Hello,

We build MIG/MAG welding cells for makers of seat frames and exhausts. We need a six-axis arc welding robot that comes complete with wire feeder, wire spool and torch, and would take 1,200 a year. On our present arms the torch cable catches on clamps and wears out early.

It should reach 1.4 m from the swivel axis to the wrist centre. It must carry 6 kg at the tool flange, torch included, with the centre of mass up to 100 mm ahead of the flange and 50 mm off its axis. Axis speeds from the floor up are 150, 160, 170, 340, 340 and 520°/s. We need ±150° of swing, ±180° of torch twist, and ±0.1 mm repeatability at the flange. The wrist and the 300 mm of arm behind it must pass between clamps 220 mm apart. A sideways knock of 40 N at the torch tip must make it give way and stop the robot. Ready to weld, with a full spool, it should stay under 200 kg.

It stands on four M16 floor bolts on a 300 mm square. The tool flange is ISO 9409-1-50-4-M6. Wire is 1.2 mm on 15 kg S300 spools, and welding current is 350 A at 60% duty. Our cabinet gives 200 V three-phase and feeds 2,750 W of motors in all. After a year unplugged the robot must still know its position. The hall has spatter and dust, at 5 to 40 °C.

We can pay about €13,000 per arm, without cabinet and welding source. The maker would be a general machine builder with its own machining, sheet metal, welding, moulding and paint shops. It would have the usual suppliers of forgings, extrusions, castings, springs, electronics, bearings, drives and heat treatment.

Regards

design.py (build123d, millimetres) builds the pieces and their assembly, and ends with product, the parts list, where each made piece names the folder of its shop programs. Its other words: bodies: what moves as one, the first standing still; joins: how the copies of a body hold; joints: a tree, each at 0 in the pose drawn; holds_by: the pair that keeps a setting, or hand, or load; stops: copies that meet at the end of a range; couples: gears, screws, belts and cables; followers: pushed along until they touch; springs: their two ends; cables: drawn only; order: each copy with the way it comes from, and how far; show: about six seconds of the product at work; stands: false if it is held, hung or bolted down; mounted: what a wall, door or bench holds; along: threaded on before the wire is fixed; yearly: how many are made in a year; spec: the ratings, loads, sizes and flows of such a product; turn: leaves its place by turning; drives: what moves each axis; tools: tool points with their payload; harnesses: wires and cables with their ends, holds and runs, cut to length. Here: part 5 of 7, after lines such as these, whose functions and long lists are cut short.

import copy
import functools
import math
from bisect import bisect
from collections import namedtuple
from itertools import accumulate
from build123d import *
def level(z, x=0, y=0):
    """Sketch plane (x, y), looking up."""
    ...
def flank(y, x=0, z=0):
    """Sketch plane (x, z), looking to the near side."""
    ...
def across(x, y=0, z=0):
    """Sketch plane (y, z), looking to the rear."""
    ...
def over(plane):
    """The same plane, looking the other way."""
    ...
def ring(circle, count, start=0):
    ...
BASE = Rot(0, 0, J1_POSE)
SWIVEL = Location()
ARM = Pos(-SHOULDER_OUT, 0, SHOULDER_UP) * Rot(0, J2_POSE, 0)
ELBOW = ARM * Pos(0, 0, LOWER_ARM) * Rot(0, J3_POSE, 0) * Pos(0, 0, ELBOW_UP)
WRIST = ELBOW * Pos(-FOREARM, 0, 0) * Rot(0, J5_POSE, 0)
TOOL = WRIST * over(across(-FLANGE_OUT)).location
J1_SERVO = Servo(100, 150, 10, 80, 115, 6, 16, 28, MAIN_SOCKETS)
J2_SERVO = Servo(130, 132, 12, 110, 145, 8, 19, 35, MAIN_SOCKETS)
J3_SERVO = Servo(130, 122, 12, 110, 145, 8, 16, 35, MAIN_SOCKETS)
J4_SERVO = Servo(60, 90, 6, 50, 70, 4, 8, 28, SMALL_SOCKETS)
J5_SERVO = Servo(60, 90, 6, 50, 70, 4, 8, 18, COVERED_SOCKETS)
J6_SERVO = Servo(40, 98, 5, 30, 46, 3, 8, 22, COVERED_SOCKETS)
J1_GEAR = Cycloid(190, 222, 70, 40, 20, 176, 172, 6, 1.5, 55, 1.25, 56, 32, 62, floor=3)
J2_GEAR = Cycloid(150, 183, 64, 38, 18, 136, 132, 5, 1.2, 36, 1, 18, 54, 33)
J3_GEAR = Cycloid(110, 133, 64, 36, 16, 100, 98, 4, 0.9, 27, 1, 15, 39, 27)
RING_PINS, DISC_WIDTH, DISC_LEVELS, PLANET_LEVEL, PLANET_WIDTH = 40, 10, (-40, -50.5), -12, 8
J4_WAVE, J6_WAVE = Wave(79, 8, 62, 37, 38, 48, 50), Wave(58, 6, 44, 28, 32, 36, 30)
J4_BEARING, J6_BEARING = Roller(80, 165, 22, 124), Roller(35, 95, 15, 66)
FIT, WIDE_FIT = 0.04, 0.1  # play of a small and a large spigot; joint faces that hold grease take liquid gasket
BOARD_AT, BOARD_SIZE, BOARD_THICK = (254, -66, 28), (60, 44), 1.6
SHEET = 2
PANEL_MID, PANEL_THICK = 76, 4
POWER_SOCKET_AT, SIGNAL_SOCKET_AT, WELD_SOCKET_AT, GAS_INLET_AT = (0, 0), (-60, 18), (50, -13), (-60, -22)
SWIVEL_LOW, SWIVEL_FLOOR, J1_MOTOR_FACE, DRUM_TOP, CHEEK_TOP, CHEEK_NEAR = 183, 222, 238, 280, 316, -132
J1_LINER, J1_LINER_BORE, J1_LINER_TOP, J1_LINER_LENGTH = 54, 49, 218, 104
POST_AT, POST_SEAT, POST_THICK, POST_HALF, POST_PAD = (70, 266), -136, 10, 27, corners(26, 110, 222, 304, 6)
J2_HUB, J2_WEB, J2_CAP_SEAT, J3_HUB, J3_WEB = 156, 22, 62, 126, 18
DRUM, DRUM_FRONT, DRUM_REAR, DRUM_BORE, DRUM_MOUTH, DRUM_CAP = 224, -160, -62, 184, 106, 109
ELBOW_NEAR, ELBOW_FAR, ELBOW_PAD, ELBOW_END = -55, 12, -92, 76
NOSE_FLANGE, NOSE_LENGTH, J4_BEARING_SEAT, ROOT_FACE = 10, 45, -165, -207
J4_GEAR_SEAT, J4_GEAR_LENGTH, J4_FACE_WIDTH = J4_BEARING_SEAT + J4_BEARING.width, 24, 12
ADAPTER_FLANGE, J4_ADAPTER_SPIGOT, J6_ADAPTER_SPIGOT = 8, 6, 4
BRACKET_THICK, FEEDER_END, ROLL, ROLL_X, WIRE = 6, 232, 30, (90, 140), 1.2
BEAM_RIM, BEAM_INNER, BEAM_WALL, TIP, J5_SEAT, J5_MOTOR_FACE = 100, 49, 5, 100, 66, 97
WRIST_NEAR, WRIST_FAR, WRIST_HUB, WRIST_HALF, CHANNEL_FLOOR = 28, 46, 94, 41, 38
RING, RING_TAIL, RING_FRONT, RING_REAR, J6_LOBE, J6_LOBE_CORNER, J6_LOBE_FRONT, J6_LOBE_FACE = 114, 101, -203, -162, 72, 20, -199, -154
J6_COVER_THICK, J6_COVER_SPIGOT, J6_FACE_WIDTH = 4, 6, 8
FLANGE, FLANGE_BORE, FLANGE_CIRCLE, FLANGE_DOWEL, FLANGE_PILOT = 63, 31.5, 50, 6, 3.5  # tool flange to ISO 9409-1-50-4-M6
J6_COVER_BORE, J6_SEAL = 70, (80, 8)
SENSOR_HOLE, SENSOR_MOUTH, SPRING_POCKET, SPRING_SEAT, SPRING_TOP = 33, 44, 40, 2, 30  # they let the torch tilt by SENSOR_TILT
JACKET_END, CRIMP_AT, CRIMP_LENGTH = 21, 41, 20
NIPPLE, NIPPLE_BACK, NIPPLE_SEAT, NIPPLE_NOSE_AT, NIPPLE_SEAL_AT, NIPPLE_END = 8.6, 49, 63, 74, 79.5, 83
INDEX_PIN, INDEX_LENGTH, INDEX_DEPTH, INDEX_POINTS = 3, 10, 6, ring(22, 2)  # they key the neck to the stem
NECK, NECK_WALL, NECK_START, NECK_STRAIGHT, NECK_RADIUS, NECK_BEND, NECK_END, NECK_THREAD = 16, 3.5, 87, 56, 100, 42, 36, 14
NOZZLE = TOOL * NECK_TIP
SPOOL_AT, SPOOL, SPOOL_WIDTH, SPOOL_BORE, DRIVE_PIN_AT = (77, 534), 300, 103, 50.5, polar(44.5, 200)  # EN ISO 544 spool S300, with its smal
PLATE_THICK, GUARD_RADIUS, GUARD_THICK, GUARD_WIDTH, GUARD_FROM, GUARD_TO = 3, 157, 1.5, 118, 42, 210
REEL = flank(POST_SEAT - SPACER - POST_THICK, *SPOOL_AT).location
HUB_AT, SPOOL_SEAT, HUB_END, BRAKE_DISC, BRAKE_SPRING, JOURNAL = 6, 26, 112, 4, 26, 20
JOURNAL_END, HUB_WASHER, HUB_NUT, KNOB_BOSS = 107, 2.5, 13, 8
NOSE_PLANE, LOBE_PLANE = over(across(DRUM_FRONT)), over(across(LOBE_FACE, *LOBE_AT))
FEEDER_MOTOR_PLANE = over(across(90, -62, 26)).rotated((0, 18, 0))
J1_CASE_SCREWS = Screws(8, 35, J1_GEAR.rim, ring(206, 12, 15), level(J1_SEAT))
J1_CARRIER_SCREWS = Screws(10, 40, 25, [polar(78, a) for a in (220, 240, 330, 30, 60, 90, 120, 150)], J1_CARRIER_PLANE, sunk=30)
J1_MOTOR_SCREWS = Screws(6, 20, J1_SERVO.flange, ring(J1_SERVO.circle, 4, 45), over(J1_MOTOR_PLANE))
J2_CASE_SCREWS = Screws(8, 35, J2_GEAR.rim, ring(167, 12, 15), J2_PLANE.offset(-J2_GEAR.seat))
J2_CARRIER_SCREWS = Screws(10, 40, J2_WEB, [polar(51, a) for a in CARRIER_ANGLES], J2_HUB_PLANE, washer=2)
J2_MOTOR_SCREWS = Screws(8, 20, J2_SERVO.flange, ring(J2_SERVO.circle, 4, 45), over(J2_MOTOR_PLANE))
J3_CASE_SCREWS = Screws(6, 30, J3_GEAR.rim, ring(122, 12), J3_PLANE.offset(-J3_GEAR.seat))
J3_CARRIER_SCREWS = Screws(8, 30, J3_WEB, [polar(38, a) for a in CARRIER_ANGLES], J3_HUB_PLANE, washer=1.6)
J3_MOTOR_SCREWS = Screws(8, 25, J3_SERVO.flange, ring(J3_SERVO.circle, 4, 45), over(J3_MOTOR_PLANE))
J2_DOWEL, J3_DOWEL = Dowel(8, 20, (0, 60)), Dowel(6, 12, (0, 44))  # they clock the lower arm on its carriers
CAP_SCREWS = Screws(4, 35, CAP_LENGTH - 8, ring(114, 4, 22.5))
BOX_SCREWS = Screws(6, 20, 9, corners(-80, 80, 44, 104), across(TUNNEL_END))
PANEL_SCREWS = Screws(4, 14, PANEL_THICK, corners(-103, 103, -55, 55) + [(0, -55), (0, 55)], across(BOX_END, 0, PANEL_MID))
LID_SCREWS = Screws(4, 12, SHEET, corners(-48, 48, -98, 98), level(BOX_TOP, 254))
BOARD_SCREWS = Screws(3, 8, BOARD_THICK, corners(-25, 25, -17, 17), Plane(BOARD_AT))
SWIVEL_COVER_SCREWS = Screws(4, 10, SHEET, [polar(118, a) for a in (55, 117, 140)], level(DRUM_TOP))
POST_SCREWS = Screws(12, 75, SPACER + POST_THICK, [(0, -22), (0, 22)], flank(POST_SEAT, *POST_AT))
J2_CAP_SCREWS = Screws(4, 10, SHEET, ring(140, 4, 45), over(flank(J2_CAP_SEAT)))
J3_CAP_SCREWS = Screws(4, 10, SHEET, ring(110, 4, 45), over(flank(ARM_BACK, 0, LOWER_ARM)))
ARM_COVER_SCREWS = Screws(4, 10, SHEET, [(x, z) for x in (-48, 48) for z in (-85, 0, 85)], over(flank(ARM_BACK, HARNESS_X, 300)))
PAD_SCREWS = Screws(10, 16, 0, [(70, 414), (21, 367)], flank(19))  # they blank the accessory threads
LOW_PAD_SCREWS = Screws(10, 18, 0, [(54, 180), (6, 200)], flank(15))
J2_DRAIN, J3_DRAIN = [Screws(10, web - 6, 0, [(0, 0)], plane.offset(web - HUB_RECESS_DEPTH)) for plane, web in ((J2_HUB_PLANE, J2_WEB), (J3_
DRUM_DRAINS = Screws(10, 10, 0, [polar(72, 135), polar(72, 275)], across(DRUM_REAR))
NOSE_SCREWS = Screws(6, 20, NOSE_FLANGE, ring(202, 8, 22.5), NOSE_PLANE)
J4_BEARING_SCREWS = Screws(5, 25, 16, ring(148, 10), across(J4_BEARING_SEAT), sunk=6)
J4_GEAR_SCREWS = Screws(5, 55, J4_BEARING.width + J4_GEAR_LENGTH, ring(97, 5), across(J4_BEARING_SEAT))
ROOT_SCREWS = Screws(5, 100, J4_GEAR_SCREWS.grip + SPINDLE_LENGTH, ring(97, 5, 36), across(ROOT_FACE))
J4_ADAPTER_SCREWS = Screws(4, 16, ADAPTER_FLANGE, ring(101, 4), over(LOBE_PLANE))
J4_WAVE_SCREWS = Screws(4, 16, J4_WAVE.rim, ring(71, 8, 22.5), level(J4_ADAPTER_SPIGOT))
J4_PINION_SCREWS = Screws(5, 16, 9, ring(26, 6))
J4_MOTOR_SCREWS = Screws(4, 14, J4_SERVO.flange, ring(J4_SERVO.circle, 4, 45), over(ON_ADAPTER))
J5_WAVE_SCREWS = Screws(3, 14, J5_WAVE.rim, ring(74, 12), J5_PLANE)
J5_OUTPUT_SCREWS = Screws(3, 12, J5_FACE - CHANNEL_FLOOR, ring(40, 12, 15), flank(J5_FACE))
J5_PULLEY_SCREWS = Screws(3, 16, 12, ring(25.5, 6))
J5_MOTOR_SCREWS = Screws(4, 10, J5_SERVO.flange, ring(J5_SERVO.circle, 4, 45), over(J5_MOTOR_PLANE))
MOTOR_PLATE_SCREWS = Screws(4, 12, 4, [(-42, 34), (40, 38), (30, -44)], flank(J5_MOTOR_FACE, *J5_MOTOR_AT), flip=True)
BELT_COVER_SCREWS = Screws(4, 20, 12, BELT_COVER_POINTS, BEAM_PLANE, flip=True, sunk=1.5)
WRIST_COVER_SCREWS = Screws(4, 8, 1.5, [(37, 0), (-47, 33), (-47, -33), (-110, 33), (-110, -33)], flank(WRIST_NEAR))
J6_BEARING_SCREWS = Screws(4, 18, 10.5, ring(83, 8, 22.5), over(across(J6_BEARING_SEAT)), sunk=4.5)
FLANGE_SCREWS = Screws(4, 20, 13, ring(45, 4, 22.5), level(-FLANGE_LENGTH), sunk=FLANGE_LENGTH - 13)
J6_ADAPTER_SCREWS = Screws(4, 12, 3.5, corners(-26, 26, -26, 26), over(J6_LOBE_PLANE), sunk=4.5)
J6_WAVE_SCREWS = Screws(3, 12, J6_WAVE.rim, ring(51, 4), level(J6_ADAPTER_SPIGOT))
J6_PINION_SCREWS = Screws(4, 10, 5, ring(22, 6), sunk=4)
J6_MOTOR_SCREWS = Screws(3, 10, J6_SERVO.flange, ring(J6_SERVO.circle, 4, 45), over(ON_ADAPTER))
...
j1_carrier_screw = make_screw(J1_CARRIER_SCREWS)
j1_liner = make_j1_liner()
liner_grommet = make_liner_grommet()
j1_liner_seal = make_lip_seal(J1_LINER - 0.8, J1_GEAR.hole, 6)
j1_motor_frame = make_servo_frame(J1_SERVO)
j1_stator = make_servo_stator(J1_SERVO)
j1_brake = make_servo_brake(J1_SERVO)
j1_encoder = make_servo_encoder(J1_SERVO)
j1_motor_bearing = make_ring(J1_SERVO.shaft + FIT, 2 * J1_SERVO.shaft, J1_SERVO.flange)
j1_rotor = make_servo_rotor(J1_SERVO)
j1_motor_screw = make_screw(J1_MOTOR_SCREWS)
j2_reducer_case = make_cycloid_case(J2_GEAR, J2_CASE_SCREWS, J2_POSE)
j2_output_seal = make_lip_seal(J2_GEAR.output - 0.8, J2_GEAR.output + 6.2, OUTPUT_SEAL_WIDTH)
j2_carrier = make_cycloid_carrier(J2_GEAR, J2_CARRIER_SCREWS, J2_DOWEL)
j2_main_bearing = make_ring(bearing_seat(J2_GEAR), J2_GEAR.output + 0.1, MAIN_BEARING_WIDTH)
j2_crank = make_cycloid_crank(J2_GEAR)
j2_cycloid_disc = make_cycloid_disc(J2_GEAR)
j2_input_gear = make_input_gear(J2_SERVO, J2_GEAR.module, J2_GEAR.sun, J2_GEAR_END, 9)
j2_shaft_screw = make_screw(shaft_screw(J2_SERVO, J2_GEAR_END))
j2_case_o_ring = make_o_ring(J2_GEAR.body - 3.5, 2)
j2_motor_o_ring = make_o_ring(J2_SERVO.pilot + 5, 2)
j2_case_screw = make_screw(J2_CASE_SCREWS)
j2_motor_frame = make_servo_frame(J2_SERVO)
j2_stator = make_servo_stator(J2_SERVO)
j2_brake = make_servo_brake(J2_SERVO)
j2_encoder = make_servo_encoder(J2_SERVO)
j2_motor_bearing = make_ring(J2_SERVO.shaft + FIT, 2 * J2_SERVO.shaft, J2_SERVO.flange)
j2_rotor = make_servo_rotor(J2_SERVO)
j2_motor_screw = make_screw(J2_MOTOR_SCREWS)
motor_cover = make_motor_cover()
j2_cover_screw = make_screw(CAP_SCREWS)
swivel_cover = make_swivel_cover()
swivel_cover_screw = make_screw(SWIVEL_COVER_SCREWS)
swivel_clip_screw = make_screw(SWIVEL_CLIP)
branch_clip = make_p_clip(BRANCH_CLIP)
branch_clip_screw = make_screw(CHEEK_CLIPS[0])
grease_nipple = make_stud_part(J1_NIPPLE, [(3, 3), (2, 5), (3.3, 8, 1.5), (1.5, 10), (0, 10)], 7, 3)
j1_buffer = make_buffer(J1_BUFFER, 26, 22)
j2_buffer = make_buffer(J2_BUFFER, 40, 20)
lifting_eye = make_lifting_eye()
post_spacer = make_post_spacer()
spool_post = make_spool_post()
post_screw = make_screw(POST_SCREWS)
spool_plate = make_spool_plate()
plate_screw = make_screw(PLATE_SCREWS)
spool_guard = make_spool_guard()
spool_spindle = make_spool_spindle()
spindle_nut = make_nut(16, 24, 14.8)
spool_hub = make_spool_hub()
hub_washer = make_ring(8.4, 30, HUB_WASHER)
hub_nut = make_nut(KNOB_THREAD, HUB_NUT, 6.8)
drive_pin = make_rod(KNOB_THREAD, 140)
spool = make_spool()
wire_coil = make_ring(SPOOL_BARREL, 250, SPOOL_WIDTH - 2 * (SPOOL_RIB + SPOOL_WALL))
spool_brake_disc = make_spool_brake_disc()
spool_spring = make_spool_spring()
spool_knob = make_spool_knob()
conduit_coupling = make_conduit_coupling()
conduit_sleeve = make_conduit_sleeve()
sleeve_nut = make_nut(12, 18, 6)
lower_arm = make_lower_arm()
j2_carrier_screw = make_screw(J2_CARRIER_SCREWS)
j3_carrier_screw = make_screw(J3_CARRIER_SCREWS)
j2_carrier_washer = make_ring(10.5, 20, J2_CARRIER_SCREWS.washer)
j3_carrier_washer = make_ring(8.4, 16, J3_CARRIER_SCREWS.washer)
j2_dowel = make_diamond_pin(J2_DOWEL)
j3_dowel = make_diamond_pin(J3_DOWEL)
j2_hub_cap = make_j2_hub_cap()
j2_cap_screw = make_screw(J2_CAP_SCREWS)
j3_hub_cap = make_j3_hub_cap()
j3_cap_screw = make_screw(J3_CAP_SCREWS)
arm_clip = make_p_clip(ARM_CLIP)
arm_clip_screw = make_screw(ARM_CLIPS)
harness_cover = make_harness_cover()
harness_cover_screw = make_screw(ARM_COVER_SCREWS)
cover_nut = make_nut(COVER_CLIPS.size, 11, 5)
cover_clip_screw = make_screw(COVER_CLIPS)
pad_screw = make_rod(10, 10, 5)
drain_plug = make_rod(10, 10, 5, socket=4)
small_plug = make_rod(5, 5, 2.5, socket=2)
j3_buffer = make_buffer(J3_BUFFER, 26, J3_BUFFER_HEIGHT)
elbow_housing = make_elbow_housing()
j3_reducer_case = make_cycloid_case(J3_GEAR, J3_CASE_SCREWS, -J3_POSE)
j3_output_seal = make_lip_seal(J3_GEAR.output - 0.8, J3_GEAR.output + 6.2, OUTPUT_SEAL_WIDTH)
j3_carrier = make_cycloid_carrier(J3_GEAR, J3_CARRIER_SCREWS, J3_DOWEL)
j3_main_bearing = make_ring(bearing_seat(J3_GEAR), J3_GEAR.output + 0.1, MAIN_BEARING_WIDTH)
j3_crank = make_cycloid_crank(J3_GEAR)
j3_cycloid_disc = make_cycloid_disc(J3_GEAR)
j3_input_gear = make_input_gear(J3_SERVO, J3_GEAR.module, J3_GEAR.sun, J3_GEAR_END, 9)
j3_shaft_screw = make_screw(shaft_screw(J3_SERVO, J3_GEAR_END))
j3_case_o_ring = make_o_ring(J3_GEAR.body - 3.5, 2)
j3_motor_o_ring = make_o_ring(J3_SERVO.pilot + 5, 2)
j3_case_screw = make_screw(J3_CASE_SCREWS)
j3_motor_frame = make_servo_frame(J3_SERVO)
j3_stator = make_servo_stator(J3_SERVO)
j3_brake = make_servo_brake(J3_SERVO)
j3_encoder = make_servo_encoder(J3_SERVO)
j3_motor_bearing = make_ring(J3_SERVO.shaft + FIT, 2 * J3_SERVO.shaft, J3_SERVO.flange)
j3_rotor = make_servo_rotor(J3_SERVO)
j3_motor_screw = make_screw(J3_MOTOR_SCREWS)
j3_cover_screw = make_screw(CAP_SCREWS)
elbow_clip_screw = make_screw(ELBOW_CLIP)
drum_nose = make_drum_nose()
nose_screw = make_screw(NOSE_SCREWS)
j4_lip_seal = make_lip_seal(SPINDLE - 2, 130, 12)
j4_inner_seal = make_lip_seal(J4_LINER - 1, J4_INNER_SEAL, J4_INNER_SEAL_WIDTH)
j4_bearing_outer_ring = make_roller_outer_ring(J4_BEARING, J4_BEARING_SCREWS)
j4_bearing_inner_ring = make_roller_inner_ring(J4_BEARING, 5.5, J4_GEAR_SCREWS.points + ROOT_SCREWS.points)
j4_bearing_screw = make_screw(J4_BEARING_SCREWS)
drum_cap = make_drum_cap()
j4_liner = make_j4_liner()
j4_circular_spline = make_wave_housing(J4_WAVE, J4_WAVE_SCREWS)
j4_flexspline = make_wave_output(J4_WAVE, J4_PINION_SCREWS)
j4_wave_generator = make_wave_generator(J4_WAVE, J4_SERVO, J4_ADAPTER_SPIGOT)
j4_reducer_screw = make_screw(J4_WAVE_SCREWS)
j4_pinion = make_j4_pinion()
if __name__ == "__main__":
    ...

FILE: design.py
    j4_pinion_screw = make_screw(J4_PINION_SCREWS)
    j4_adapter = make_j4_adapter()
    j4_motor_screw = make_screw(J4_MOTOR_SCREWS)
    j4_motor_flange = make_j4_motor_flange()
    j4_motor_frame = make_j4_motor_frame()
    j4_brake_case = make_j4_brake_case()
    j4_end_cap = make_j4_end_cap()
    j4_stator = make_servo_stator(J4_SERVO)
    j4_brake = make_servo_brake(J4_SERVO)
    j4_encoder = make_servo_encoder(J4_SERVO)
    j4_motor_bearing = make_ring(J4_SERVO.shaft + FIT, 2 * J4_SERVO.shaft, J4_SERVO.flange)
    j4_rotor = make_servo_rotor(J4_SERVO)
    j4_shaft_screw = make_screw(hub_screw(J4_SERVO))
    j4_adapter_screw = make_screw(J4_ADAPTER_SCREWS)
    feeder_bracket = make_feeder_bracket()
    bracket_gusset = make_bracket_gusset()
    bracket_screw = make_screw(BRACKET_SCREWS)
    feeder_base = make_feeder_base()
    feeder_screw = make_screw(FEEDER_SCREWS)
    feeder_body = make_feeder_body()
    feeder_body_screw = make_screw(FEEDER_BODY_SCREWS)
    feeder_gearbox = make_feeder_gearbox()
    gearbox_screw = make_screw(GEARBOX_SCREWS)
    feeder_motor = make_feeder_motor()
    feeder_motor_screw = make_screw(FEEDER_MOTOR_SCREWS)
    wire_straightener = make_wire_straightener()
    straightener_knob = make_stud_part(KNOB_STUD, [(12, 0), (12, 29, 2), (0, 29)])
    feed_pinion = make_feed_pinion()
    feed_roll = make_feed_roll(driven=True)
    pressure_roll = make_feed_roll(driven=False)
    roll_rocker = make_roll_rocker()
    pressure_lever = make_pressure_lever()
    pressure_rod = make_rod(PRESSURE_STUD, PRESSURE_ROD)
    pressure_spring = coil(PRESSURE_SPRING)
    pressure_knob = make_pressure_knob()
    feeder_cover = make_feeder_cover()
    power_block = make_power_block()
    terminal_boot = make_terminal_boot()
    power_pin = make_power_pin()
    power_pin_o_ring = make_o_ring(11, 2)
    power_pin_screw = make_rod(PIN_SCREW.size, PIN_SCREW.length, 3)
    gas_valve = make_gas_valve()
    valve_coil = make_valve_coil()
    hose_fitting = make_hose_fitting(FITTING_MOUTH)
    hose_elbow = make_hose_fitting(ELBOW_MOUTH)
    hose_clip = make_p_clip(FINE_CLIP)
    hose_clip_screw = make_screw(HOSE_CLIP)
    valve_screw = make_screw(VALVE_SCREWS)
    j4_spindle = make_j4_spindle()
    j4_gear = make_j4_gear()
    j4_gear_screw = make_screw(J4_GEAR_SCREWS)
    forearm = make_forearm()
    root_screw = make_screw(ROOT_SCREWS)
    inspection_plug = make_stud_part(BEAM_PLUG, [(11, 0), (11, 2), (0, 2)], 12, 5)
    j5_circular_spline = make_hollow_wave_housing()
    j5_flexspline = make_hollow_wave_output()
    j5_wave_generator = make_hollow_wave_generator()
    j5_reducer_screw = make_screw(J5_WAVE_SCREWS)
    reducer_pulley = make_reducer_pulley()
    pulley_screw = make_screw(J5_PULLEY_SCREWS)
    j5_motor_frame = make_servo_frame(J5_SERVO)
    j5_stator = make_servo_stator(J5_SERVO)
    j5_brake = make_servo_brake(J5_SERVO)
    j5_encoder = make_servo_encoder(J5_SERVO)
    j5_motor_bearing = make_ring(J5_SERVO.shaft + FIT, 2 * J5_SERVO.shaft, J5_SERVO.flange)
    j5_rotor = make_servo_rotor(J5_SERVO)
    j5_motor_screw = make_screw(J5_MOTOR_SCREWS)
    j5_motor_plate = make_j5_motor_plate()
    motor_plate_screw = make_screw(MOTOR_PLATE_SCREWS)
    motor_pulley = make_motor_pulley()
    j5_shaft_screw = make_screw(hub_screw(J5_SERVO))
    timing_belt = make_timing_belt()
    standoff = make_standoff()
    wire_clip = make_p_clip(FINE_CLIP)
    beam_clip = make_p_clip(SMALL_CLIP)
    beam_clip_screw = make_screw(BEAM_CLIP)
    belt_cover = make_belt_cover()
    belt_cover_screw = make_screw(BELT_COVER_SCREWS)
    wrist_body = make_wrist_body()
    j5_output_screw = make_screw(J5_OUTPUT_SCREWS)
    j5_liner = make_j5_liner()
    wrist_clip_screw = make_screw(WRIST_CLIP)
    wrist_side_cover = make_wrist_side_cover()
    side_cover_screw = make_screw(WRIST_COVER_SCREWS)
    j6_bearing_outer_ring = make_roller_outer_ring(J6_BEARING, J6_BEARING_SCREWS)
    j6_bearing_inner_ring = make_roller_inner_ring(J6_BEARING, FLANGE_SCREWS.size, ring(45, 8, 22.5))
    j6_bearing_screw = make_screw(J6_BEARING_SCREWS)
    wrist_front_cover = make_wrist_front_cover()
    j6_lip_seal = make_lip_seal(FLANGE - 2, *J6_SEAL)
    j6_circular_spline = make_wave_housing(J6_WAVE, J6_WAVE_SCREWS)
    j6_flexspline = make_wave_output(J6_WAVE, J6_PINION_SCREWS)
    j6_wave_generator = make_wave_generator(J6_WAVE, J6_SERVO, J6_ADAPTER_SPIGOT)
    j6_reducer_screw = make_screw(J6_WAVE_SCREWS)
    j6_pinion = make_j6_pinion()
    j6_pinion_screw = make_screw(J6_PINION_SCREWS)
    j6_adapter = make_j6_adapter()
    j6_motor_screw = make_screw(J6_MOTOR_SCREWS)
    j6_motor_frame = make_servo_frame(J6_SERVO)
    j6_stator = make_servo_stator(J6_SERVO)
    j6_brake = make_servo_brake(J6_SERVO)
    j6_encoder = make_servo_encoder(J6_SERVO)
    j6_motor_bearing = make_ring(J6_SERVO.shaft + FIT, 2 * J6_SERVO.shaft, J6_SERVO.flange)
    j6_rotor = make_servo_rotor(J6_SERVO)
    j6_shaft_screw = make_screw(hub_screw(J6_SERVO))
    j6_adapter_screw = make_screw(J6_ADAPTER_SCREWS)
    j6_motor_hood = make_j6_motor_hood()
    hood_screw = make_screw(HOOD_SCREWS)
    cable_gaiter = make_cable_gaiter()
    gaiter_bush = make_gaiter_bush()
    gaiter_screw = make_screw(GAITER_SCREWS)
    tool_flange = make_tool_flange()
    flange_screw = make_screw(FLANGE_SCREWS)
    dowel = make_dowel(FLANGE_DOWEL, 12)
    sensor_base = make_sensor_base()
    tool_screw = make_screw(TOOL_SCREWS)
    shock_switch = make_shock_switch()
    clocking_pin = make_clocking_pin()
    switch_plunger = make_switch_plunger()
    sensor_spring = make_sensor_spring()
    wobble_plate = make_wobble_plate()
    torch_stem = make_torch_stem()
    index_pin = make_dowel(INDEX_PIN, INDEX_LENGTH)
    stem_insulator = make_stem_insulator()
    sensor_seat = make_sensor_seat()
    cable_nipple = make_cable_nipple()
    crimp_sleeve = make_ring(NIPPLE, 17, CRIMP_LENGTH)
    neck_o_ring = make_o_ring(10, 2)
    neck_sleeve = make_neck_sleeve()
    sensor_housing = make_sensor_housing()
    sensor_screw = make_screw(SENSOR_SCREWS)
    torch_holder = make_torch_holder()
    torch_neck = make_torch_neck()
    neck_flange = make_neck_flange()
    neck_nut = make_neck_nut()
    tip_holder = make_tip_holder()
    nozzle_insulator = make_nozzle_insulator()
    contact_tip = make_contact_tip()
    gas_nozzle = make_gas_nozzle()

    assembly = Compound(children=[
        BASE * base,  # Base-1
        J1_CASE * j1_reducer_case,  # J1 reducer case-1
        J1_CASE * Pos(0, 0, -4) * j1_output_seal,  # J1 output seal-1
        J1_CASE * over(level(-J1_GEAR.length)).location * j1_output_seal,  # J1 output seal-2
        J1_CARRIER * j1_carrier,  # J1 carrier-1
        *[place * j1_main_bearing for place in J1_CARRIER * [Pos(0, 0, z) for z in bearing_levels(J1_GEAR)]],  # J1 main bearing
        *[place * j1_crank for place in J1_CARRIER * [Pos(J1_GEAR.crank, 0), Pos(-J1_GEAR.crank, 0)]],  # J1 crank
        *[place * j1_cycloid_disc for place in J1_CARRIER * [Pos(J1_GEAR.throw, 0, DISC_LEVELS[0]), Rot(0, 0, 180) * Pos(J1_GEAR.throw, 0, DISC_LEVELS[1])]],  # J1 cycloid disc
        J1_SHAFT * j1_input_gear,  # J1 input gear-1
        *[place * j1_shaft_screw for place in J1_SHAFT * shaft_screw(J1_SERVO, J1_GEAR_END).heads()],  # J1 shaft screw
        J1_CASE * Pos(0, 0, -J1_GEAR.seat - 7) * j1_case_o_ring,  # J1 case O-ring-1
        J1_MOTOR * Pos(0, 0, -0.8) * j1_motor_o_ring,  # J1 motor O-ring-1
        J1_CARRIER * j1_centre_gear,  # J1 centre gear-1
        *[place * j1_case_screw for place in BASE * J1_CASE_SCREWS.heads()],  # J1 case screw
        *[place * harness_clip for place in BASE * BOX_CLIP.spots()],  # Harness clip
        *[place * weld_clip for place in BASE * BOX_WELD_CLIP.spots()],  # Weld clip
        *[place * box_clip_screw for place in BASE * (BOX_CLIP.heads() + BOX_WELD_CLIP.heads())],  # Box clip screw
        BASE * connector_box,  # Connector box-1
        *[place * box_screw for place in BASE * BOX_SCREWS.heads()],  # Box screw
        BASE * Pos(BOARD_AT) * battery_board,  # Battery board-1
        *[place * board_screw for place in BASE * BOARD_SCREWS.heads()],  # Board screw
        BASE * BATTERY_SCREW.plane.location * battery,  # Battery-1
        BASE * BATTERY_SCREW.plane.location * battery_clip,  # Battery clip-1
        *[place * battery_screw for place in BASE * BATTERY_SCREW.heads()],  # Battery screw
        *[place * earth_stud for place in BASE * BOX_EARTH.spots()],  # Earth stud
        BASE * LID_SCREWS.plane.location * battery_lid,  # Battery lid-1
        *[place * lid_screw for place in BASE * LID_SCREWS.heads()],  # Lid screw
        PANEL * connector_plate,  # Connector plate-1
        *[place * panel_screw for place in BASE * PANEL_SCREWS.heads()],  # Panel screw
        PANEL * Pos(*POWER_SOCKET_AT, PANEL_THICK) * power_socket,  # Power socket-1
        PANEL * Pos(*SIGNAL_SOCKET_AT, PANEL_THICK) * signal_socket,  # Signal socket-1
        WELD_SOCKET * weld_socket,  # Weld socket-1
        PANEL * Pos(*GAS_INLET_AT, PANEL_THICK) * gas_inlet,  # Gas inlet-1
        *[place * socket_screw for place in PANEL * SOCKET_SCREWS.heads()],  # Socket screw
        SWIVEL * swivel,  # Swivel-1
        *[place * j1_carrier_screw for place in SWIVEL * J1_CARRIER_SCREWS.heads()],  # J1 carrier screw
        Pos(0, 0, J1_LINER_TOP) * j1_liner,  # J1 liner-1
        Pos(0, 0, J1_LINER_TOP - J1_LINER_LENGTH) * liner_grommet,  # Liner grommet-1
        J1_CARRIER * over(level(-J1_GEAR.length)).location * j1_liner_seal,  # J1 liner seal-1
        J1_MOTOR * j1_motor_frame,  # J1 motor frame-1
        J1_MOTOR * j1_stator,  # J1 stator-1
        J1_MOTOR * j1_brake,  # J1 brake-1
        J1_MOTOR * j1_encoder,  # J1 encoder-1
        *[place * j1_motor_bearing for place in J1_MOTOR * [Pos(0, 0, -J1_SERVO.flange), Pos(0, 0, servo_back(J1_SERVO))]],  # J1 motor bearing
        J1_SHAFT * j1_rotor,  # J1 rotor-1
        *[place * j1_motor_screw for place in SWIVEL * J1_MOTOR_SCREWS.heads()],  # J1 motor screw
        J2_CASE * j2_reducer_case,  # J2 reducer case-1
        J2_CASE * Pos(0, 0, -4) * j2_output_seal,  # J2 output seal-1
        J2_CARRIER * j2_carrier,  # J2 carrier-1
        *[place * j2_main_bearing for place in J2_CARRIER * [Pos(0, 0, z) for z in bearing_levels(J2_GEAR)]],  # J2 main bearing
        *[place * j2_crank for place in J2_CARRIER * [Pos(J2_GEAR.crank, 0), Pos(-J2_GEAR.crank, 0)]],  # J2 crank
        *[place * j2_cycloid_disc for place in J2_CARRIER * [Pos(J2_GEAR.throw, 0, DISC_LEVELS[0]), Rot(0, 0, 180) * Pos(J2_GEAR.throw, 0, DISC_LEVELS[1])]],  # J2 cycloid disc
        J2_SHAFT * j2_input_gear,  # J2 input gear-1
        *[place * j2_shaft_screw for place in J2_SHAFT * shaft_screw(J2_SERVO, J2_GEAR_END).heads()],  # J2 shaft screw
        J2_CASE * Pos(0, 0, -J2_GEAR.seat - 7) * j2_case_o_ring,  # J2 case O-ring-1
        J2_MOTOR * Pos(0, 0, -0.8) * j2_motor_o_ring,  # J2 motor O-ring-1
        *[place * j2_case_screw for place in SWIVEL * J2_CASE_SCREWS.heads()],  # J2 case screw
        J2_MOTOR * j2_motor_frame,  # J2 motor frame-1
        J2_MOTOR * j2_stator,  # J2 stator-1
        J2_MOTOR * j2_brake,  # J2 brake-1
        J2_MOTOR * j2_encoder,  # J2 encoder-1
        *[place * j2_motor_bearing for place in J2_MOTOR * [Pos(0, 0, -J2_SERVO.flange), Pos(0, 0, servo_back(J2_SERVO))]],  # J2 motor bearing
        J2_SHAFT * j2_rotor,  # J2 rotor-1
        *[place * j2_motor_screw for place in SWIVEL * J2_MOTOR_SCREWS.heads()],  # J2 motor screw
        J2_COVER * motor_cover,  # Motor cover-1
        *[place * j2_cover_screw for place in J2_COVER * CAP_SCREWS.heads()],  # J2 cover screw
        over(level(DRUM_TOP + TUNNEL_SIDE + 4 * SHEET, TUNNEL_AT)).location * swivel_cover,  # Swivel cover-1
        *[place * swivel_cover_screw for place in SWIVEL * SWIVEL_COVER_SCREWS.heads()],  # Swivel cover screw
        *[place * harness_clip for place in SWIVEL * SWIVEL_CLIP.spots()],  # Harness clip
        *[place * weld_clip for place in SWIVEL * SWIVEL_WELD_CLIP.spots()],  # Weld clip
        *[place * swivel_clip_screw for place in SWIVEL * (SWIVEL_CLIP.heads() + SWIVEL_WELD_CLIP.heads())],  # Swivel clip screw
        *[place * branch_clip for place in [clip.spots()[0] for clip in CHEEK_CLIPS]],  # Branch clip
        *[place * branch_clip_screw for place in [clip.heads()[0] for clip in CHEEK_CLIPS]],  # Branch clip screw
        *[place * grease_nipple for place in SWIVEL * J1_NIPPLE.spots()],  # Grease nipple
        *[place * grease_nipple for place in SWIVEL * J2_NIPPLE.spots()],  # Grease nipple
        J1_BUFFER.spots()[0] * j1_buffer,  # J1 buffer-1
        *[place * j2_buffer for place in SWIVEL * (J2_BUFFER.spots() + J2_REAR_BUFFER.spots())],  # J2 buffer
        EYE.plane.location * Rot(0, 0, 90) * lifting_eye,  # Lifting eye-1
        POST_SCREWS.plane.location * post_spacer,  # Post spacer-1

        REEL * Pos(0, 0, -POST_THICK) * spool_post,  # Spool post-1
        *[place * post_screw for place in SWIVEL * POST_SCREWS.heads()],  # Post screw
        SPOOL_PLATE * spool_plate,  # Spool plate-1
        *[place * plate_screw for place in REEL * PLATE_SCREWS.heads()],  # Plate screw
        REEL * Pos(0, 0, PLATE_THICK) * Rot(0, 0, GUARD_FROM) * spool_guard,  # Spool guard-1
        REEL * spool_spindle,  # Spool spindle-1
        REEL * over(level(-POST_THICK)).location * spindle_nut,  # Spindle nut-1
        REEL * spool_hub,  # Spool hub-1
        REEL * Pos(0, 0, JOURNAL_END) * hub_washer,  # Hub washer-1
        REEL * Pos(0, 0, JOURNAL_END + HUB_WASHER) * hub_nut,  # Hub nut-1
        REEL * Pos(*DRIVE_PIN_AT, HUB_AT + 140) * drive_pin,  # Drive pin-1
        REEL * Pos(0, 0, SPOOL_SEAT) * spool,  # Spool-1
        REEL * Pos(0, 0, SPOOL_SEAT + SPOOL_RIB + SPOOL_WALL) * wire_coil,  # Wire coil-1
        REEL * Pos(0, 0, HUB_END) * spool_brake_disc,  # Spool brake disc-1
        REEL * Pos(0, 0, HUB_END + BRAKE_DISC) * spool_spring,  # Spool spring-1
        *[place * spool_knob for place in REEL * [Pos(0, 0, KNOB_AT), Pos(*DRIVE_PIN_AT, SPOOL_SEAT + SPOOL_WIDTH)]],  # Spool knob
        *[place * conduit_coupling for place in [GUIDE_SLEEVE, FEEDER_SLEEVE]],  # Conduit coupling
        *[place * conduit_sleeve for place in [GUIDE_SLEEVE, FEEDER_SLEEVE]],  # Conduit sleeve
        GUIDE_SLEEVE * over(level(-PLATE_THICK)).location * sleeve_nut,  # Sleeve nut-1
        ARM * lower_arm,  # Lower arm-1
        *[place * j2_carrier_screw for place in ARM * J2_CARRIER_SCREWS.heads()],  # J2 carrier screw
        *[place * j3_carrier_screw for place in ARM * J3_CARRIER_SCREWS.heads()],  # J3 carrier screw
        *[place * j2_carrier_washer for place in ARM * J2_CARRIER_SCREWS.spots(J2_WEB)],  # J2 carrier washer
        *[place * j3_carrier_washer for place in ARM * J3_CARRIER_SCREWS.spots(J3_WEB)],  # J3 carrier washer
        J2_CARRIER * Pos(*J2_DOWEL.at, -J2_DOWEL.length / 2) * j2_dowel,  # J2 dowel-1
        J3_CARRIER * Pos(*J3_DOWEL.at, -J3_DOWEL.length / 2) * j3_dowel,  # J3 dowel-1
        ARM * J2_CAP_SCREWS.plane.location * j2_hub_cap,  # J2 hub cap-1
        *[place * j2_cap_screw for place in ARM * J2_CAP_SCREWS.heads()],  # J2 cap screw
        ARM * J3_CAP_SCREWS.plane.location * j3_hub_cap,  # J3 hub cap-1
        *[place * j3_cap_screw for place in ARM * J3_CAP_SCREWS.heads()],  # J3 cap screw
        *[place * arm_clip for place in ARM * ARM_CLIPS.spots()],  # Arm clip
        *[place * arm_clip_screw for place in ARM * ARM_CLIPS.heads()],  # Arm clip screw
        *[place * earth_stud for place in ARM * ARM_EARTH.spots()],  # Earth stud
        HARNESS_COVER * harness_cover,  # Harness cover-1
        *[place * cover_nut for place in HARNESS_COVER * COVER_CLIPS.spots(-SHEET - 5)],  # Cover nut
        *[place * weld_clip for place in HARNESS_COVER * COVER_CLIPS.spots()],  # Weld clip
        *[place * cover_clip_screw for place in HARNESS_COVER * COVER_CLIPS.heads()],  # Cover clip screw
        *[place * harness_cover_screw for place in ARM * ARM_COVER_SCREWS.heads()],  # Harness cover screw
        *[place * pad_screw for place in ARM * (PAD_SCREWS.spots() + LOW_PAD_SCREWS.spots())],  # Pad screw
        *[place * drain_plug for place in ARM * (J2_DRAIN.spots() + J3_DRAIN.spots())],  # Drain plug
        ARM * J3_BUFFER.plane.location * j3_buffer,  # J3 buffer-1
        ELBOW * elbow_housing,  # Elbow housing-1
        J3_CASE * j3_reducer_case,  # J3 reducer case-1
        J3_CASE * Pos(0, 0, -4) * j3_output_seal,  # J3 output seal-1
        J3_CARRIER * j3_carrier,  # J3 carrier-1
        *[place * j3_main_bearing for place in J3_CARRIER * [Pos(0, 0, z) for z in bearing_levels(J3_GEAR)]],  # J3 main bearing
        *[place * j3_crank for place in J3_CARRIER * [Pos(J3_GEAR.crank, 0), Pos(-J3_GEAR.crank, 0)]],  # J3 crank
        *[place * j3_cycloid_disc for place in J3_CARRIER * [Pos(J3_GEAR.throw, 0, DISC_LEVELS[0]), Rot(0, 0, 180) * Pos(J3_GEAR.throw, 0, DISC_LEVELS[1])]],  # J3 cycloid disc
        J3_SHAFT * j3_input_gear,  # J3 input gear-1
        *[place * j3_shaft_screw for place in J3_SHAFT * shaft_screw(J3_SERVO, J3_GEAR_END).heads()],  # J3 shaft screw
        J3_CASE * Pos(0, 0, -J3_GEAR.seat - 7) * j3_case_o_ring,  # J3 case O-ring-1
        J3_MOTOR * Pos(0, 0, -0.8) * j3_motor_o_ring,  # J3 motor O-ring-1
        *[place * j3_case_screw for place in ELBOW * J3_CASE_SCREWS.heads()],  # J3 case screw
        J3_MOTOR * j3_motor_frame,  # J3 motor frame-1
        J3_MOTOR * j3_stator,  # J3 stator-1
        J3_MOTOR * j3_brake,  # J3 brake-1
        J3_MOTOR * j3_encoder,  # J3 encoder-1
        *[place * j3_motor_bearing for place in J3_MOTOR * [Pos(0, 0, -J3_SERVO.flange), Pos(0, 0, servo_back(J3_SERVO))]],  # J3 motor bearing
        J3_SHAFT * j3_rotor,  # J3 rotor-1
        *[place * j3_motor_screw for place in ELBOW * J3_MOTOR_SCREWS.heads()],  # J3 motor screw
        J3_COVER * motor_cover,  # Motor cover-2
        *[place * j3_cover_screw for place in J3_COVER * CAP_SCREWS.heads()],  # J3 cover screw
        *[place * arm_clip for place in ELBOW * ELBOW_CLIP.spots()],  # Arm clip
        *[place * weld_clip for place in ELBOW * ELBOW_WELD_CLIP.spots()],  # Weld clip
        *[place * elbow_clip_screw for place in ELBOW * (ELBOW_CLIP.heads() + ELBOW_WELD_CLIP.heads())],  # Elbow clip screw
        ELBOW * J3_REAR_BUFFER.plane.location * j3_buffer,  # J3 buffer-2
        *[place * grease_nipple for place in ELBOW * J4_NIPPLE.spots()],  # Grease nipple
        *[place * grease_nipple for place in ELBOW * J3_NIPPLE.spots()],  # Grease nipple
        *[place * drain_plug for place in ELBOW * DRUM_DRAINS.spots()],  # Drain plug
        *[place * drain_plug for place in SWIVEL * J1_DRAIN.spots()],  # Drain plug
        *[place * small_plug for place in ELBOW * J4_VENT.spots()],  # Small plug
        *[place * small_plug for place in ELBOW * NOSE_PLANE.location * [plug.plane.location for plug in RIM_PLUGS]],  # Small plug
        *[place * small_plug for place in WRIST * (J6_INLET.spots() + J6_DRAIN.spots())],  # Small plug
        ELBOW * NOSE_PLANE.location * drum_nose,  # Drum nose-1
        *[place * nose_screw for place in ELBOW * NOSE_SCREWS.heads()],  # Nose screw
        ELBOW * NOSE_PLANE.offset(NOSE_LENGTH).location * j4_lip_seal,  # J4 lip seal-1
        ELBOW * across(J4_BEARING_SEAT).location * j4_bearing_outer_ring,  # J4 bearing outer ring-1
        ELBOW * across(J4_BEARING_SEAT).location * j4_bearing_inner_ring,  # J4 bearing inner ring-1
        *[place * j4_bearing_screw for place in ELBOW * J4_BEARING_SCREWS.heads()],  # J4 bearing screw
        ELBOW * across(DRUM_REAR).location * drum_cap,  # Drum cap-1
        ELBOW * across(DRUM_REAR).location * j4_liner,  # J4 liner-1
        J4_UNIT * j4_circular_spline,  # J4 circular spline-1
        J4_OUTPUT * j4_flexspline,  # J4 flexspline-1
        J4_UNIT * j4_wave_generator,  # J4 wave generator-1
        *[place * j4_reducer_screw for place in J4_ADAPTER * J4_WAVE_SCREWS.heads()],  # J4 reducer screw
        J4_PINION * j4_pinion,  # J4 pinion-1
        *[place * j4_pinion_screw for place in J4_PINION * J4_PINION_SCREWS.heads()],  # J4 pinion screw
        J4_ADAPTER * j4_adapter,  # J4 adapter-1
        *[place * j4_motor_screw for place in J4_ADAPTER * J4_MOTOR_SCREWS.heads()],  # J4 motor screw
        J4_MOTOR * j4_motor_flange,  # J4 motor flange-1
        J4_MOTOR * j4_motor_frame,  # J4 motor frame-1
        J4_MOTOR * j4_brake_case,  # J4 brake case-1
        J4_MOTOR * j4_end_cap,  # J4 end cap-1
        J4_MOTOR * j4_stator,  # J4 stator-1
        J4_MOTOR * j4_brake,  # J4 brake-1
        J4_MOTOR * j4_encoder,  # J4 encoder-1
        *[place * j4_motor_bearing for place in J4_MOTOR * [Pos(0, 0, -J4_SERVO.flange), Pos(0, 0, servo_back(J4_SERVO))]],  # J4 motor bearing
        J4_MOTOR * j4_rotor,  # J4 rotor-1
        *[place * j4_shaft_screw for place in J4_MOTOR * hub_screw(J4_SERVO).heads()],  # J4 shaft screw
        *[place * j4_adapter_screw for place in ELBOW * J4_ADAPTER_SCREWS.heads()],  # J4 adapter screw
        ELBOW * Pos(0, 0, ELBOW_PAD) * feeder_bracket,  # Feeder bracket-1
        GUSSET * bracket_gusset,  # Bracket gusset-1
        *[place * bracket_screw for place in ELBOW * BRACKET_SCREWS.heads()],  # Bracket screw
        ELBOW * feeder_base,  # Feeder base-1
        *[place * feeder_screw for place in ELBOW * FEEDER_SCREWS.heads()],  # Feeder screw
        ELBOW * feeder_body,  # Feeder body-1
        *[place * feeder_body_screw for place in ELBOW * (FEEDER_BODY_SCREWS.heads() + STRAIGHTENER_SCREWS.heads())],  # Feeder body screw
        ELBOW * feeder_gearbox,  # Feeder gearbox-1
        *[place * gearbox_screw for place in ELBOW * GEARBOX_SCREWS.heads()],  # Gearbox screw
        ELBOW * FEEDER_MOTOR_PLANE.location * feeder_motor,  # Feeder motor-1
        *[place * feeder_motor_screw for place in ELBOW * FEEDER_MOTOR_SCREWS.heads()],  # Feeder motor screw
        ELBOW * wire_straightener,  # Wire straightener-1
        ELBOW * KNOB_STUD.plane.location * straightener_knob,  # Straightener knob-1
        ELBOW * flank(0, *FEED_PINION_AT).location * feed_pinion,  # Feed pinion-1
        *[place * feed_roll for place in ELBOW * [flank(0, *at).location for at in ROLL_SPOTS[:2]]],  # Feed roll
        *[place * pressure_roll for place in ELBOW * [flank(0, *at).location * Rot(0, 0, 180 / ROLL) for at in ROLL_SPOTS[2:]]],  # Pressure roll
        ELBOW * roll_rocker,  # Roll rocker-1
        ELBOW * pressure_lever,  # Pressure lever-1
        ELBOW * PRESSURE_THREAD.spots(PRESSURE_ROD - PRESSURE_THREAD.length)[0] * pressure_rod,  # Pressure rod-1
        ELBOW * Pos(PRESSURE_X, 0, LEVER_TOP) * pressure_spring,  # Pressure spring-1
        ELBOW * Pos(PRESSURE_X, 0, PRESSURE_KNOB_AT) * pressure_knob,  # Pressure knob-1
        ELBOW * feeder_cover,  # Feeder cover-1
        ELBOW * power_block,  # Power block-1
        ELBOW * terminal_boot,  # Terminal boot-1
        ELBOW * power_pin,  # Power pin-1
        ELBOW * across(PIN_SEAL_AT).location * power_pin_o_ring,  # Power pin O-ring-1
        *[place * power_pin_screw for place in ELBOW * PIN_SCREW.spots()],  # Power pin screw
        VALVE * gas_valve,  # Gas valve-1
        VALVE * valve_coil,  # Valve coil-1
        *[place * valve_screw for place in VALVE * VALVE_SCREWS.heads()],  # Valve screw
        VALVE * VALVE_INLET.location * hose_fitting,  # Hose fitting-1
        VALVE * VALVE_OUTLET.location * hose_elbow,  # Hose elbow-1
        GUSSET * HOSE_CLIP.plane.location * hose_clip,  # Hose clip-1
        GUSSET * HOSE_CLIP.heads()[0] * hose_clip_screw,  # Hose clip screw-1
        ELBOW * across(ROOT_FACE).location * j4_spindle,  # J4 spindle-1
        ELBOW * across(J4_GEAR_SEAT).location * j4_gear,  # J4 gear-1
        ELBOW * over(across(J4_GEAR_SEAT + J4_SEAL_FLOOR)).location * j4_inner_seal,  # J4 inner seal-1
        *[place * j4_gear_screw for place in ELBOW * J4_GEAR_SCREWS.heads()],  # J4 gear screw
        ELBOW * forearm,  # Forearm-1
        *[place * root_screw for place in ELBOW * ROOT_SCREWS.heads()],  # Root screw
        *[place * inspection_plug for place in ELBOW * BEAM_PLUG.spots()],  # Inspection plug
        J5_UNIT * j5_circular_spline,  # J5 circular spline-1
        WRIST * flank(J5_SEAT).location * j5_flexspline,  # J5 flexspline-1
        J5_INPUT * j5_wave_generator,  # J5 wave generator-1
        *[place * j5_reducer_screw for place in ELBOW * J5_WAVE_SCREWS.heads()],  # J5 reducer screw
        J5_PULLEY * reducer_pulley,  # Reducer pulley-1
        *[place * pulley_screw for place in J5_PULLEY * J5_PULLEY_SCREWS.heads()],  # Pulley screw
        J5_MOTOR * j5_motor_frame,  # J5 motor frame-1
        J5_MOTOR * j5_stator,  # J5 stator-1
        J5_MOTOR * j5_brake,  # J5 brake-1
        J5_MOTOR * j5_encoder,  # J5 encoder-1
        *[place * j5_motor_bearing for place in J5_MOTOR * [Pos(0, 0, -J5_SERVO.flange), Pos(0, 0, servo_back(J5_SERVO))]],  # J5 motor bearing
        J5_SHAFT * j5_rotor,  # J5 rotor-1
        *[place * j5_motor_screw for place in ELBOW * J5_MOTOR_SCREWS.heads()],  # J5 motor screw
        J5_MOTOR * j5_motor_plate,  # J5 motor plate-1
        *[place * motor_plate_screw for place in ELBOW * MOTOR_PLATE_SCREWS.heads()],  # Motor plate screw
        J5_SHAFT * motor_pulley,  # Motor pulley-1
        *[place * j5_shaft_screw for place in J5_SHAFT * hub_screw(J5_SERVO).heads()],  # J5 shaft screw
        ELBOW * BELT_PLANE.location * timing_belt,  # Timing belt-1
        *[place * standoff for place in STANDOFF_PLACES],  # Standoff
        *[place * wire_clip for place in [post * STANDOFF_CLIP.plane.location for post in STANDOFF_PLACES]],  # Wire clip
        *[place * beam_clip for place in ELBOW * BEAM_CLIP.spots()],  # Beam clip
        *[place * beam_clip_screw for place in [post * STANDOFF_CLIP.heads()[0] for post in STANDOFF_PLACES]],  # Beam clip screw
        *[place * beam_clip_screw for place in ELBOW * BEAM_CLIP.heads()],  # Beam clip screw
        ELBOW * belt_cover,  # Belt cover-1
        *[place * belt_cover_screw for place in ELBOW * BELT_COVER_SCREWS.heads()],  # Belt cover screw
        WRIST * wrist_body,  # Wrist body-1
        *[place * j5_output_screw for place in WRIST * J5_OUTPUT_SCREWS.heads()],  # J5 output screw
        WRIST * flank(CHANNEL_FLOOR).location * j5_liner,  # J5 liner-1
        *[place * wire_clip for place in WRIST * WRIST_CLIP.spots()],  # Wire clip
        *[place * wrist_clip_screw for place in WRIST * WRIST_CLIP.heads()],  # Wrist clip screw
        WRIST * flank(WRIST_NEAR).location * wrist_side_cover,  # Wrist side cover-1
        *[place * side_cover_screw for place in WRIST * WRIST_COVER_SCREWS.heads()],  # Side cover screw
        WRIST * J6_BEARING_SCREWS.plane.location * j6_bearing_outer_ring,  # J6 bearing outer ring-1
        WRIST * J6_BEARING_SCREWS.plane.location * j6_bearing_inner_ring,  # J6 bearing inner ring-1
        *[place * j6_bearing_screw for place in WRIST * J6_BEARING_SCREWS.heads()],  # J6 bearing screw
        WRIST * over(across(RING_FRONT)).location * wrist_front_cover,  # Wrist front cover-1
        WRIST * over(across(RING_FRONT - J6_COVER_THICK)).location * j6_lip_seal,  # J6 lip seal-1
        J6_UNIT * j6_circular_spline,  # J6 circular spline-1
        J6_OUTPUT * j6_flexspline,  # J6 flexspline-1
        J6_UNIT * j6_wave_generator,  # J6 wave generator-1
        *[place * j6_reducer_screw for place in J6_ADAPTER * J6_WAVE_SCREWS.heads()],  # J6 reducer screw
        J6_PINION * j6_pinion,  # J6 pinion-1
        *[place * j6_pinion_screw for place in J6_PINION * J6_PINION_SCREWS.heads()],  # J6 pinion screw
        J6_ADAPTER * j6_adapter,  # J6 adapter-1
        *[place * j6_motor_screw for place in J6_ADAPTER * J6_MOTOR_SCREWS.heads()],  # J6 motor screw
        J6_MOTOR * j6_motor_frame,  # J6 motor frame-1
        J6_MOTOR * j6_stator,  # J6 stator-1
        J6_MOTOR * j6_brake,  # J6 brake-1
        J6_MOTOR * j6_encoder,  # J6 encoder-1
        *[place * j6_motor_bearing for place in J6_MOTOR * [Pos(0, 0, -J6_SERVO.flange), Pos(0, 0, servo_back(J6_SERVO))]],  # J6 motor bearing
        J6_SHAFT * j6_rotor,  # J6 rotor-1
        *[place * j6_shaft_screw for place in J6_MOTOR * hub_screw(J6_SERVO).heads()],  # J6 shaft screw
        *[place * j6_adapter_screw for place in WRIST * J6_ADAPTER_SCREWS.heads()],  # J6 adapter screw
        J6_SHAFT * j6_motor_hood,  # J6 motor hood-1

        *[place * hood_screw for place in J6_MOTOR * HOOD_SCREWS.heads()],  # Hood screw
        GAITER * cable_gaiter,  # Cable gaiter-1
        *[place * gaiter_bush for place in GAITER * GAITER_SCREWS.spots()],  # Gaiter bush
        *[place * gaiter_screw for place in GAITER * GAITER_SCREWS.heads()],  # Gaiter screw
        TOOL * tool_flange,  # Tool flange-1
        *[place * flange_screw for place in TOOL * FLANGE_SCREWS.heads()],  # Flange screw
        TOOL * Pos(*DOWEL_AT, -6) * dowel,  # Dowel-1
        TOOL * sensor_base,  # Sensor base-1
        *[place * tool_screw for place in TOOL * TOOL_SCREWS.heads()],  # Tool screw
        *[place * shock_switch for place in SWITCHES],  # Shock switch
        TOOL * CLOCK_PLANE.location * clocking_pin,  # Clocking pin-1
        *[place * switch_plunger for place in SWITCHES],  # Switch plunger
        TOOL * Pos(0, 0, SPRING_SEAT) * sensor_spring,  # Sensor spring-1
        TOOL * wobble_plate,  # Wobble plate-1
        TOOL * torch_stem,  # Torch stem-1
        *[place * index_pin for place in TOOL * [plane.offset(-INDEX_DEPTH).location for plane in INDEX_HOLES]],  # Index pin
        TOOL * stem_insulator,  # Stem insulator-1
        TOOL * sensor_seat,  # Sensor seat-1
        TOOL * cable_nipple,  # Cable nipple-1
        TOOL * Pos(0, 0, NIPPLE_SEAL_AT) * power_pin_o_ring,  # Power pin O-ring-2
        *[place * power_pin_screw for place in TOOL * NIPPLE_SCREW.spots()],  # Power pin screw
        TOOL * Pos(0, 0, CRIMP_AT) * crimp_sleeve,  # Crimp sleeve-1
        TOOL * Pos(0, 0, (NECK_SEAL_AT + NECK_START) / 2) * neck_o_ring,  # Neck O-ring-1
        TOOL * neck_sleeve,  # Neck sleeve-1
        TOOL * sensor_housing,  # Sensor housing-1
        *[place * sensor_screw for place in TOOL * SENSOR_SCREWS.heads()],  # Sensor screw
        TOOL * torch_holder,  # Torch holder-1
        TOOL * torch_neck,  # Torch neck-1
        TOOL * neck_flange,  # Neck flange-1
        TOOL * neck_nut,  # Neck nut-1
        NOZZLE * tip_holder,  # Tip holder-1
        NOZZLE * nozzle_insulator,  # Nozzle insulator-1
        NOZZLE * contact_tip,  # Contact tip-1
        NOZZLE * gas_nozzle,  # Gas nozzle-1
    ])


# ---------------------------------------------------------------- the product

def spot(frame, x=0, y=0, z=0):
    return [round(v, 3) for v in (frame * Pos(x, y, z)).position]


def way(frame, x=0, y=0, z=1):
    return [round(v, 6) for v in (frame * Pos(x, y, z)).position - frame.position]


def copies(name, count):
    return [f"{name}-{k + 1}" for k in range(count)]


def thread(size, pitch, start, end, male=False, at=(0, 0)):
    return {"male": male, "d": size, "pitch": pitch, "from": [*at, start], "to": [*at, end]}


def stud(screws):
    return [thread(screws.size, screws.metric.pitch, 0, -screws.length, male=True)]


def hinge(name, on, moves, frame, x=0, z=0, limits=None, pose=0):
    joint = {"name": name, "type": "hinge", "on": on, "moves": moves, "at": spot(frame, x, 0, z), "axis": way(frame)}
    return joint | ({"range": [end - pose for end in limits]} if limits else {})


def inside_unit(follows, drive, ratio, follower, driver):
    return {"follows": follows, "drive": drive, "ratio": ratio, "between": [follower, driver], "unit": True}


def cycloid_joints(axis, link, frame, gear):
    """Two cranks turn in the carrier, and the two discs ride on their eccentrics."""
    return [hinge(f"{axis} crank A", link, f"{axis} crank A", frame, gear.crank, -20), hinge(f"{axis} crank B", link, f"{axis} crank B", frame, -gear.crank, -20),
            hinge(f"{axis} disc A", f"{axis} crank A", f"{axis} disc A", frame, gear.crank + gear.throw, DISC_LEVELS[0]),
            hinge(f"{axis} disc B", f"{axis} crank A", f"{axis} disc B", frame, gear.crank - gear.throw, DISC_LEVELS[1])]


def cycloid_couples(axis, sense):
    return [inside_unit(f"{axis} disc A", axis, sense * RING_PINS, f"{axis} cycloid disc-1", f"{axis} carrier-1" if sense > 0 else f"{axis} reducer case-1"),
            inside_unit(f"{axis} crank A", f"{axis} disc A", -1, f"{axis} crank-1", f"{axis} cycloid disc-1"),
            inside_unit(f"{axis} crank B", f"{axis} disc A", -1, f"{axis} crank-2", f"{axis} cycloid disc-1"),
            inside_unit(f"{axis} disc B", f"{axis} crank A", -1, f"{axis} cycloid disc-2", f"{axis} crank-1")]


def servo_parts(axis):
    stack = ("motor flange", "brake case", "end cap") if axis == "J4" else ()
    return [f"{axis} {part}-1" for part in ("motor frame", *stack, "stator", "brake", "encoder", "rotor")] + copies(f"{axis} motor bearing", 2)


def cycloid_parts(axis):
    return [f"{axis} {part}-1" for part in ("reducer case", "output seal", "carrier")] + [c for part in ("main bearing", "crank", "cycloid disc") for c in copies(f"{axis} {part}", 2)]


def wave_parts(axis):
    return [f"{axis} {part}-1" for part in ("circular spline", "flexspline", "wave generator")]


def put(what, direction=None, travel=60):
    return {"put": what} | ({"from": direction, "travel": travel} if direction else {})


def group(name, *steps):
    return {"group": name, "steps": list(steps)}


def main_motor(axis, frame):
    """A servo with its input gear and O-ring, built on the bench."""
    out = way(frame)
    return group(f"{axis} motor", put(servo_parts(axis)), put([f"{axis} motor O-ring-1"], out), put([f"{axis} input gear-1"], out), put([f"{axis} shaft screw-1"], out))


def main_reducer(axis, frame, *more):
    return group(f"{axis} reducer", put([*cycloid_parts(axis), *more]), put([f"{axis} case O-ring-1"], way(frame, z=-1)))


def wrist_drive(axis, frame, motor_screws):
    """Adapter, servo, strain-wave unit and pinion, built on the bench; the wave generator is screwed to the shaft before the unit goes over it."""
    out, back = way(frame), way(frame, z=-1)
    *unit, generator = wave_parts(axis)
    from_aside = [{"put": [name], "path": [way(frame, z=-20), way(frame, 3 * place.position.X, 3 * place.position.Y, 0)]} for name, place in zip(copies(f"{axis} motor screw", 4), motor_screws.spots())]
    return group(f"{axis} drive", put([f"{axis} adapter-1"]), put(servo_parts(axis), back), *from_aside, put([generator], out), put([f"{axis} shaft screw-1"], out),
                 put(unit, out), put(copies(f"{axis} reducer screw", 8 if axis == "J4" else 4), out), put([f"{axis} pinion-1"], out), put(copies(f"{axis} pinion screw", 6), out))


def screwed_in(name, frame, screws, travel=30):
    """A plug, nipple or buffer goes in along its own thread."""
    return put([name], way(frame * screws.plane.location), travel)


UP, DOWN, FAR, NEAR = [0, 0, 1], [0, 0, -1], [0, 1, 0], [0, -1, 0]
BEHIND_BASE, ELBOW_BACK, ELBOW_FRONT = way(BASE, 1, 0, 0), way(ELBOW, 1, 0, 0), way(ELBOW, -1, 0, 0)
TORCH_FRONT, TORCH_BACK = way(TOOL), way(TOOL, z=-1)
CREAM = "#e9dab4 paint"
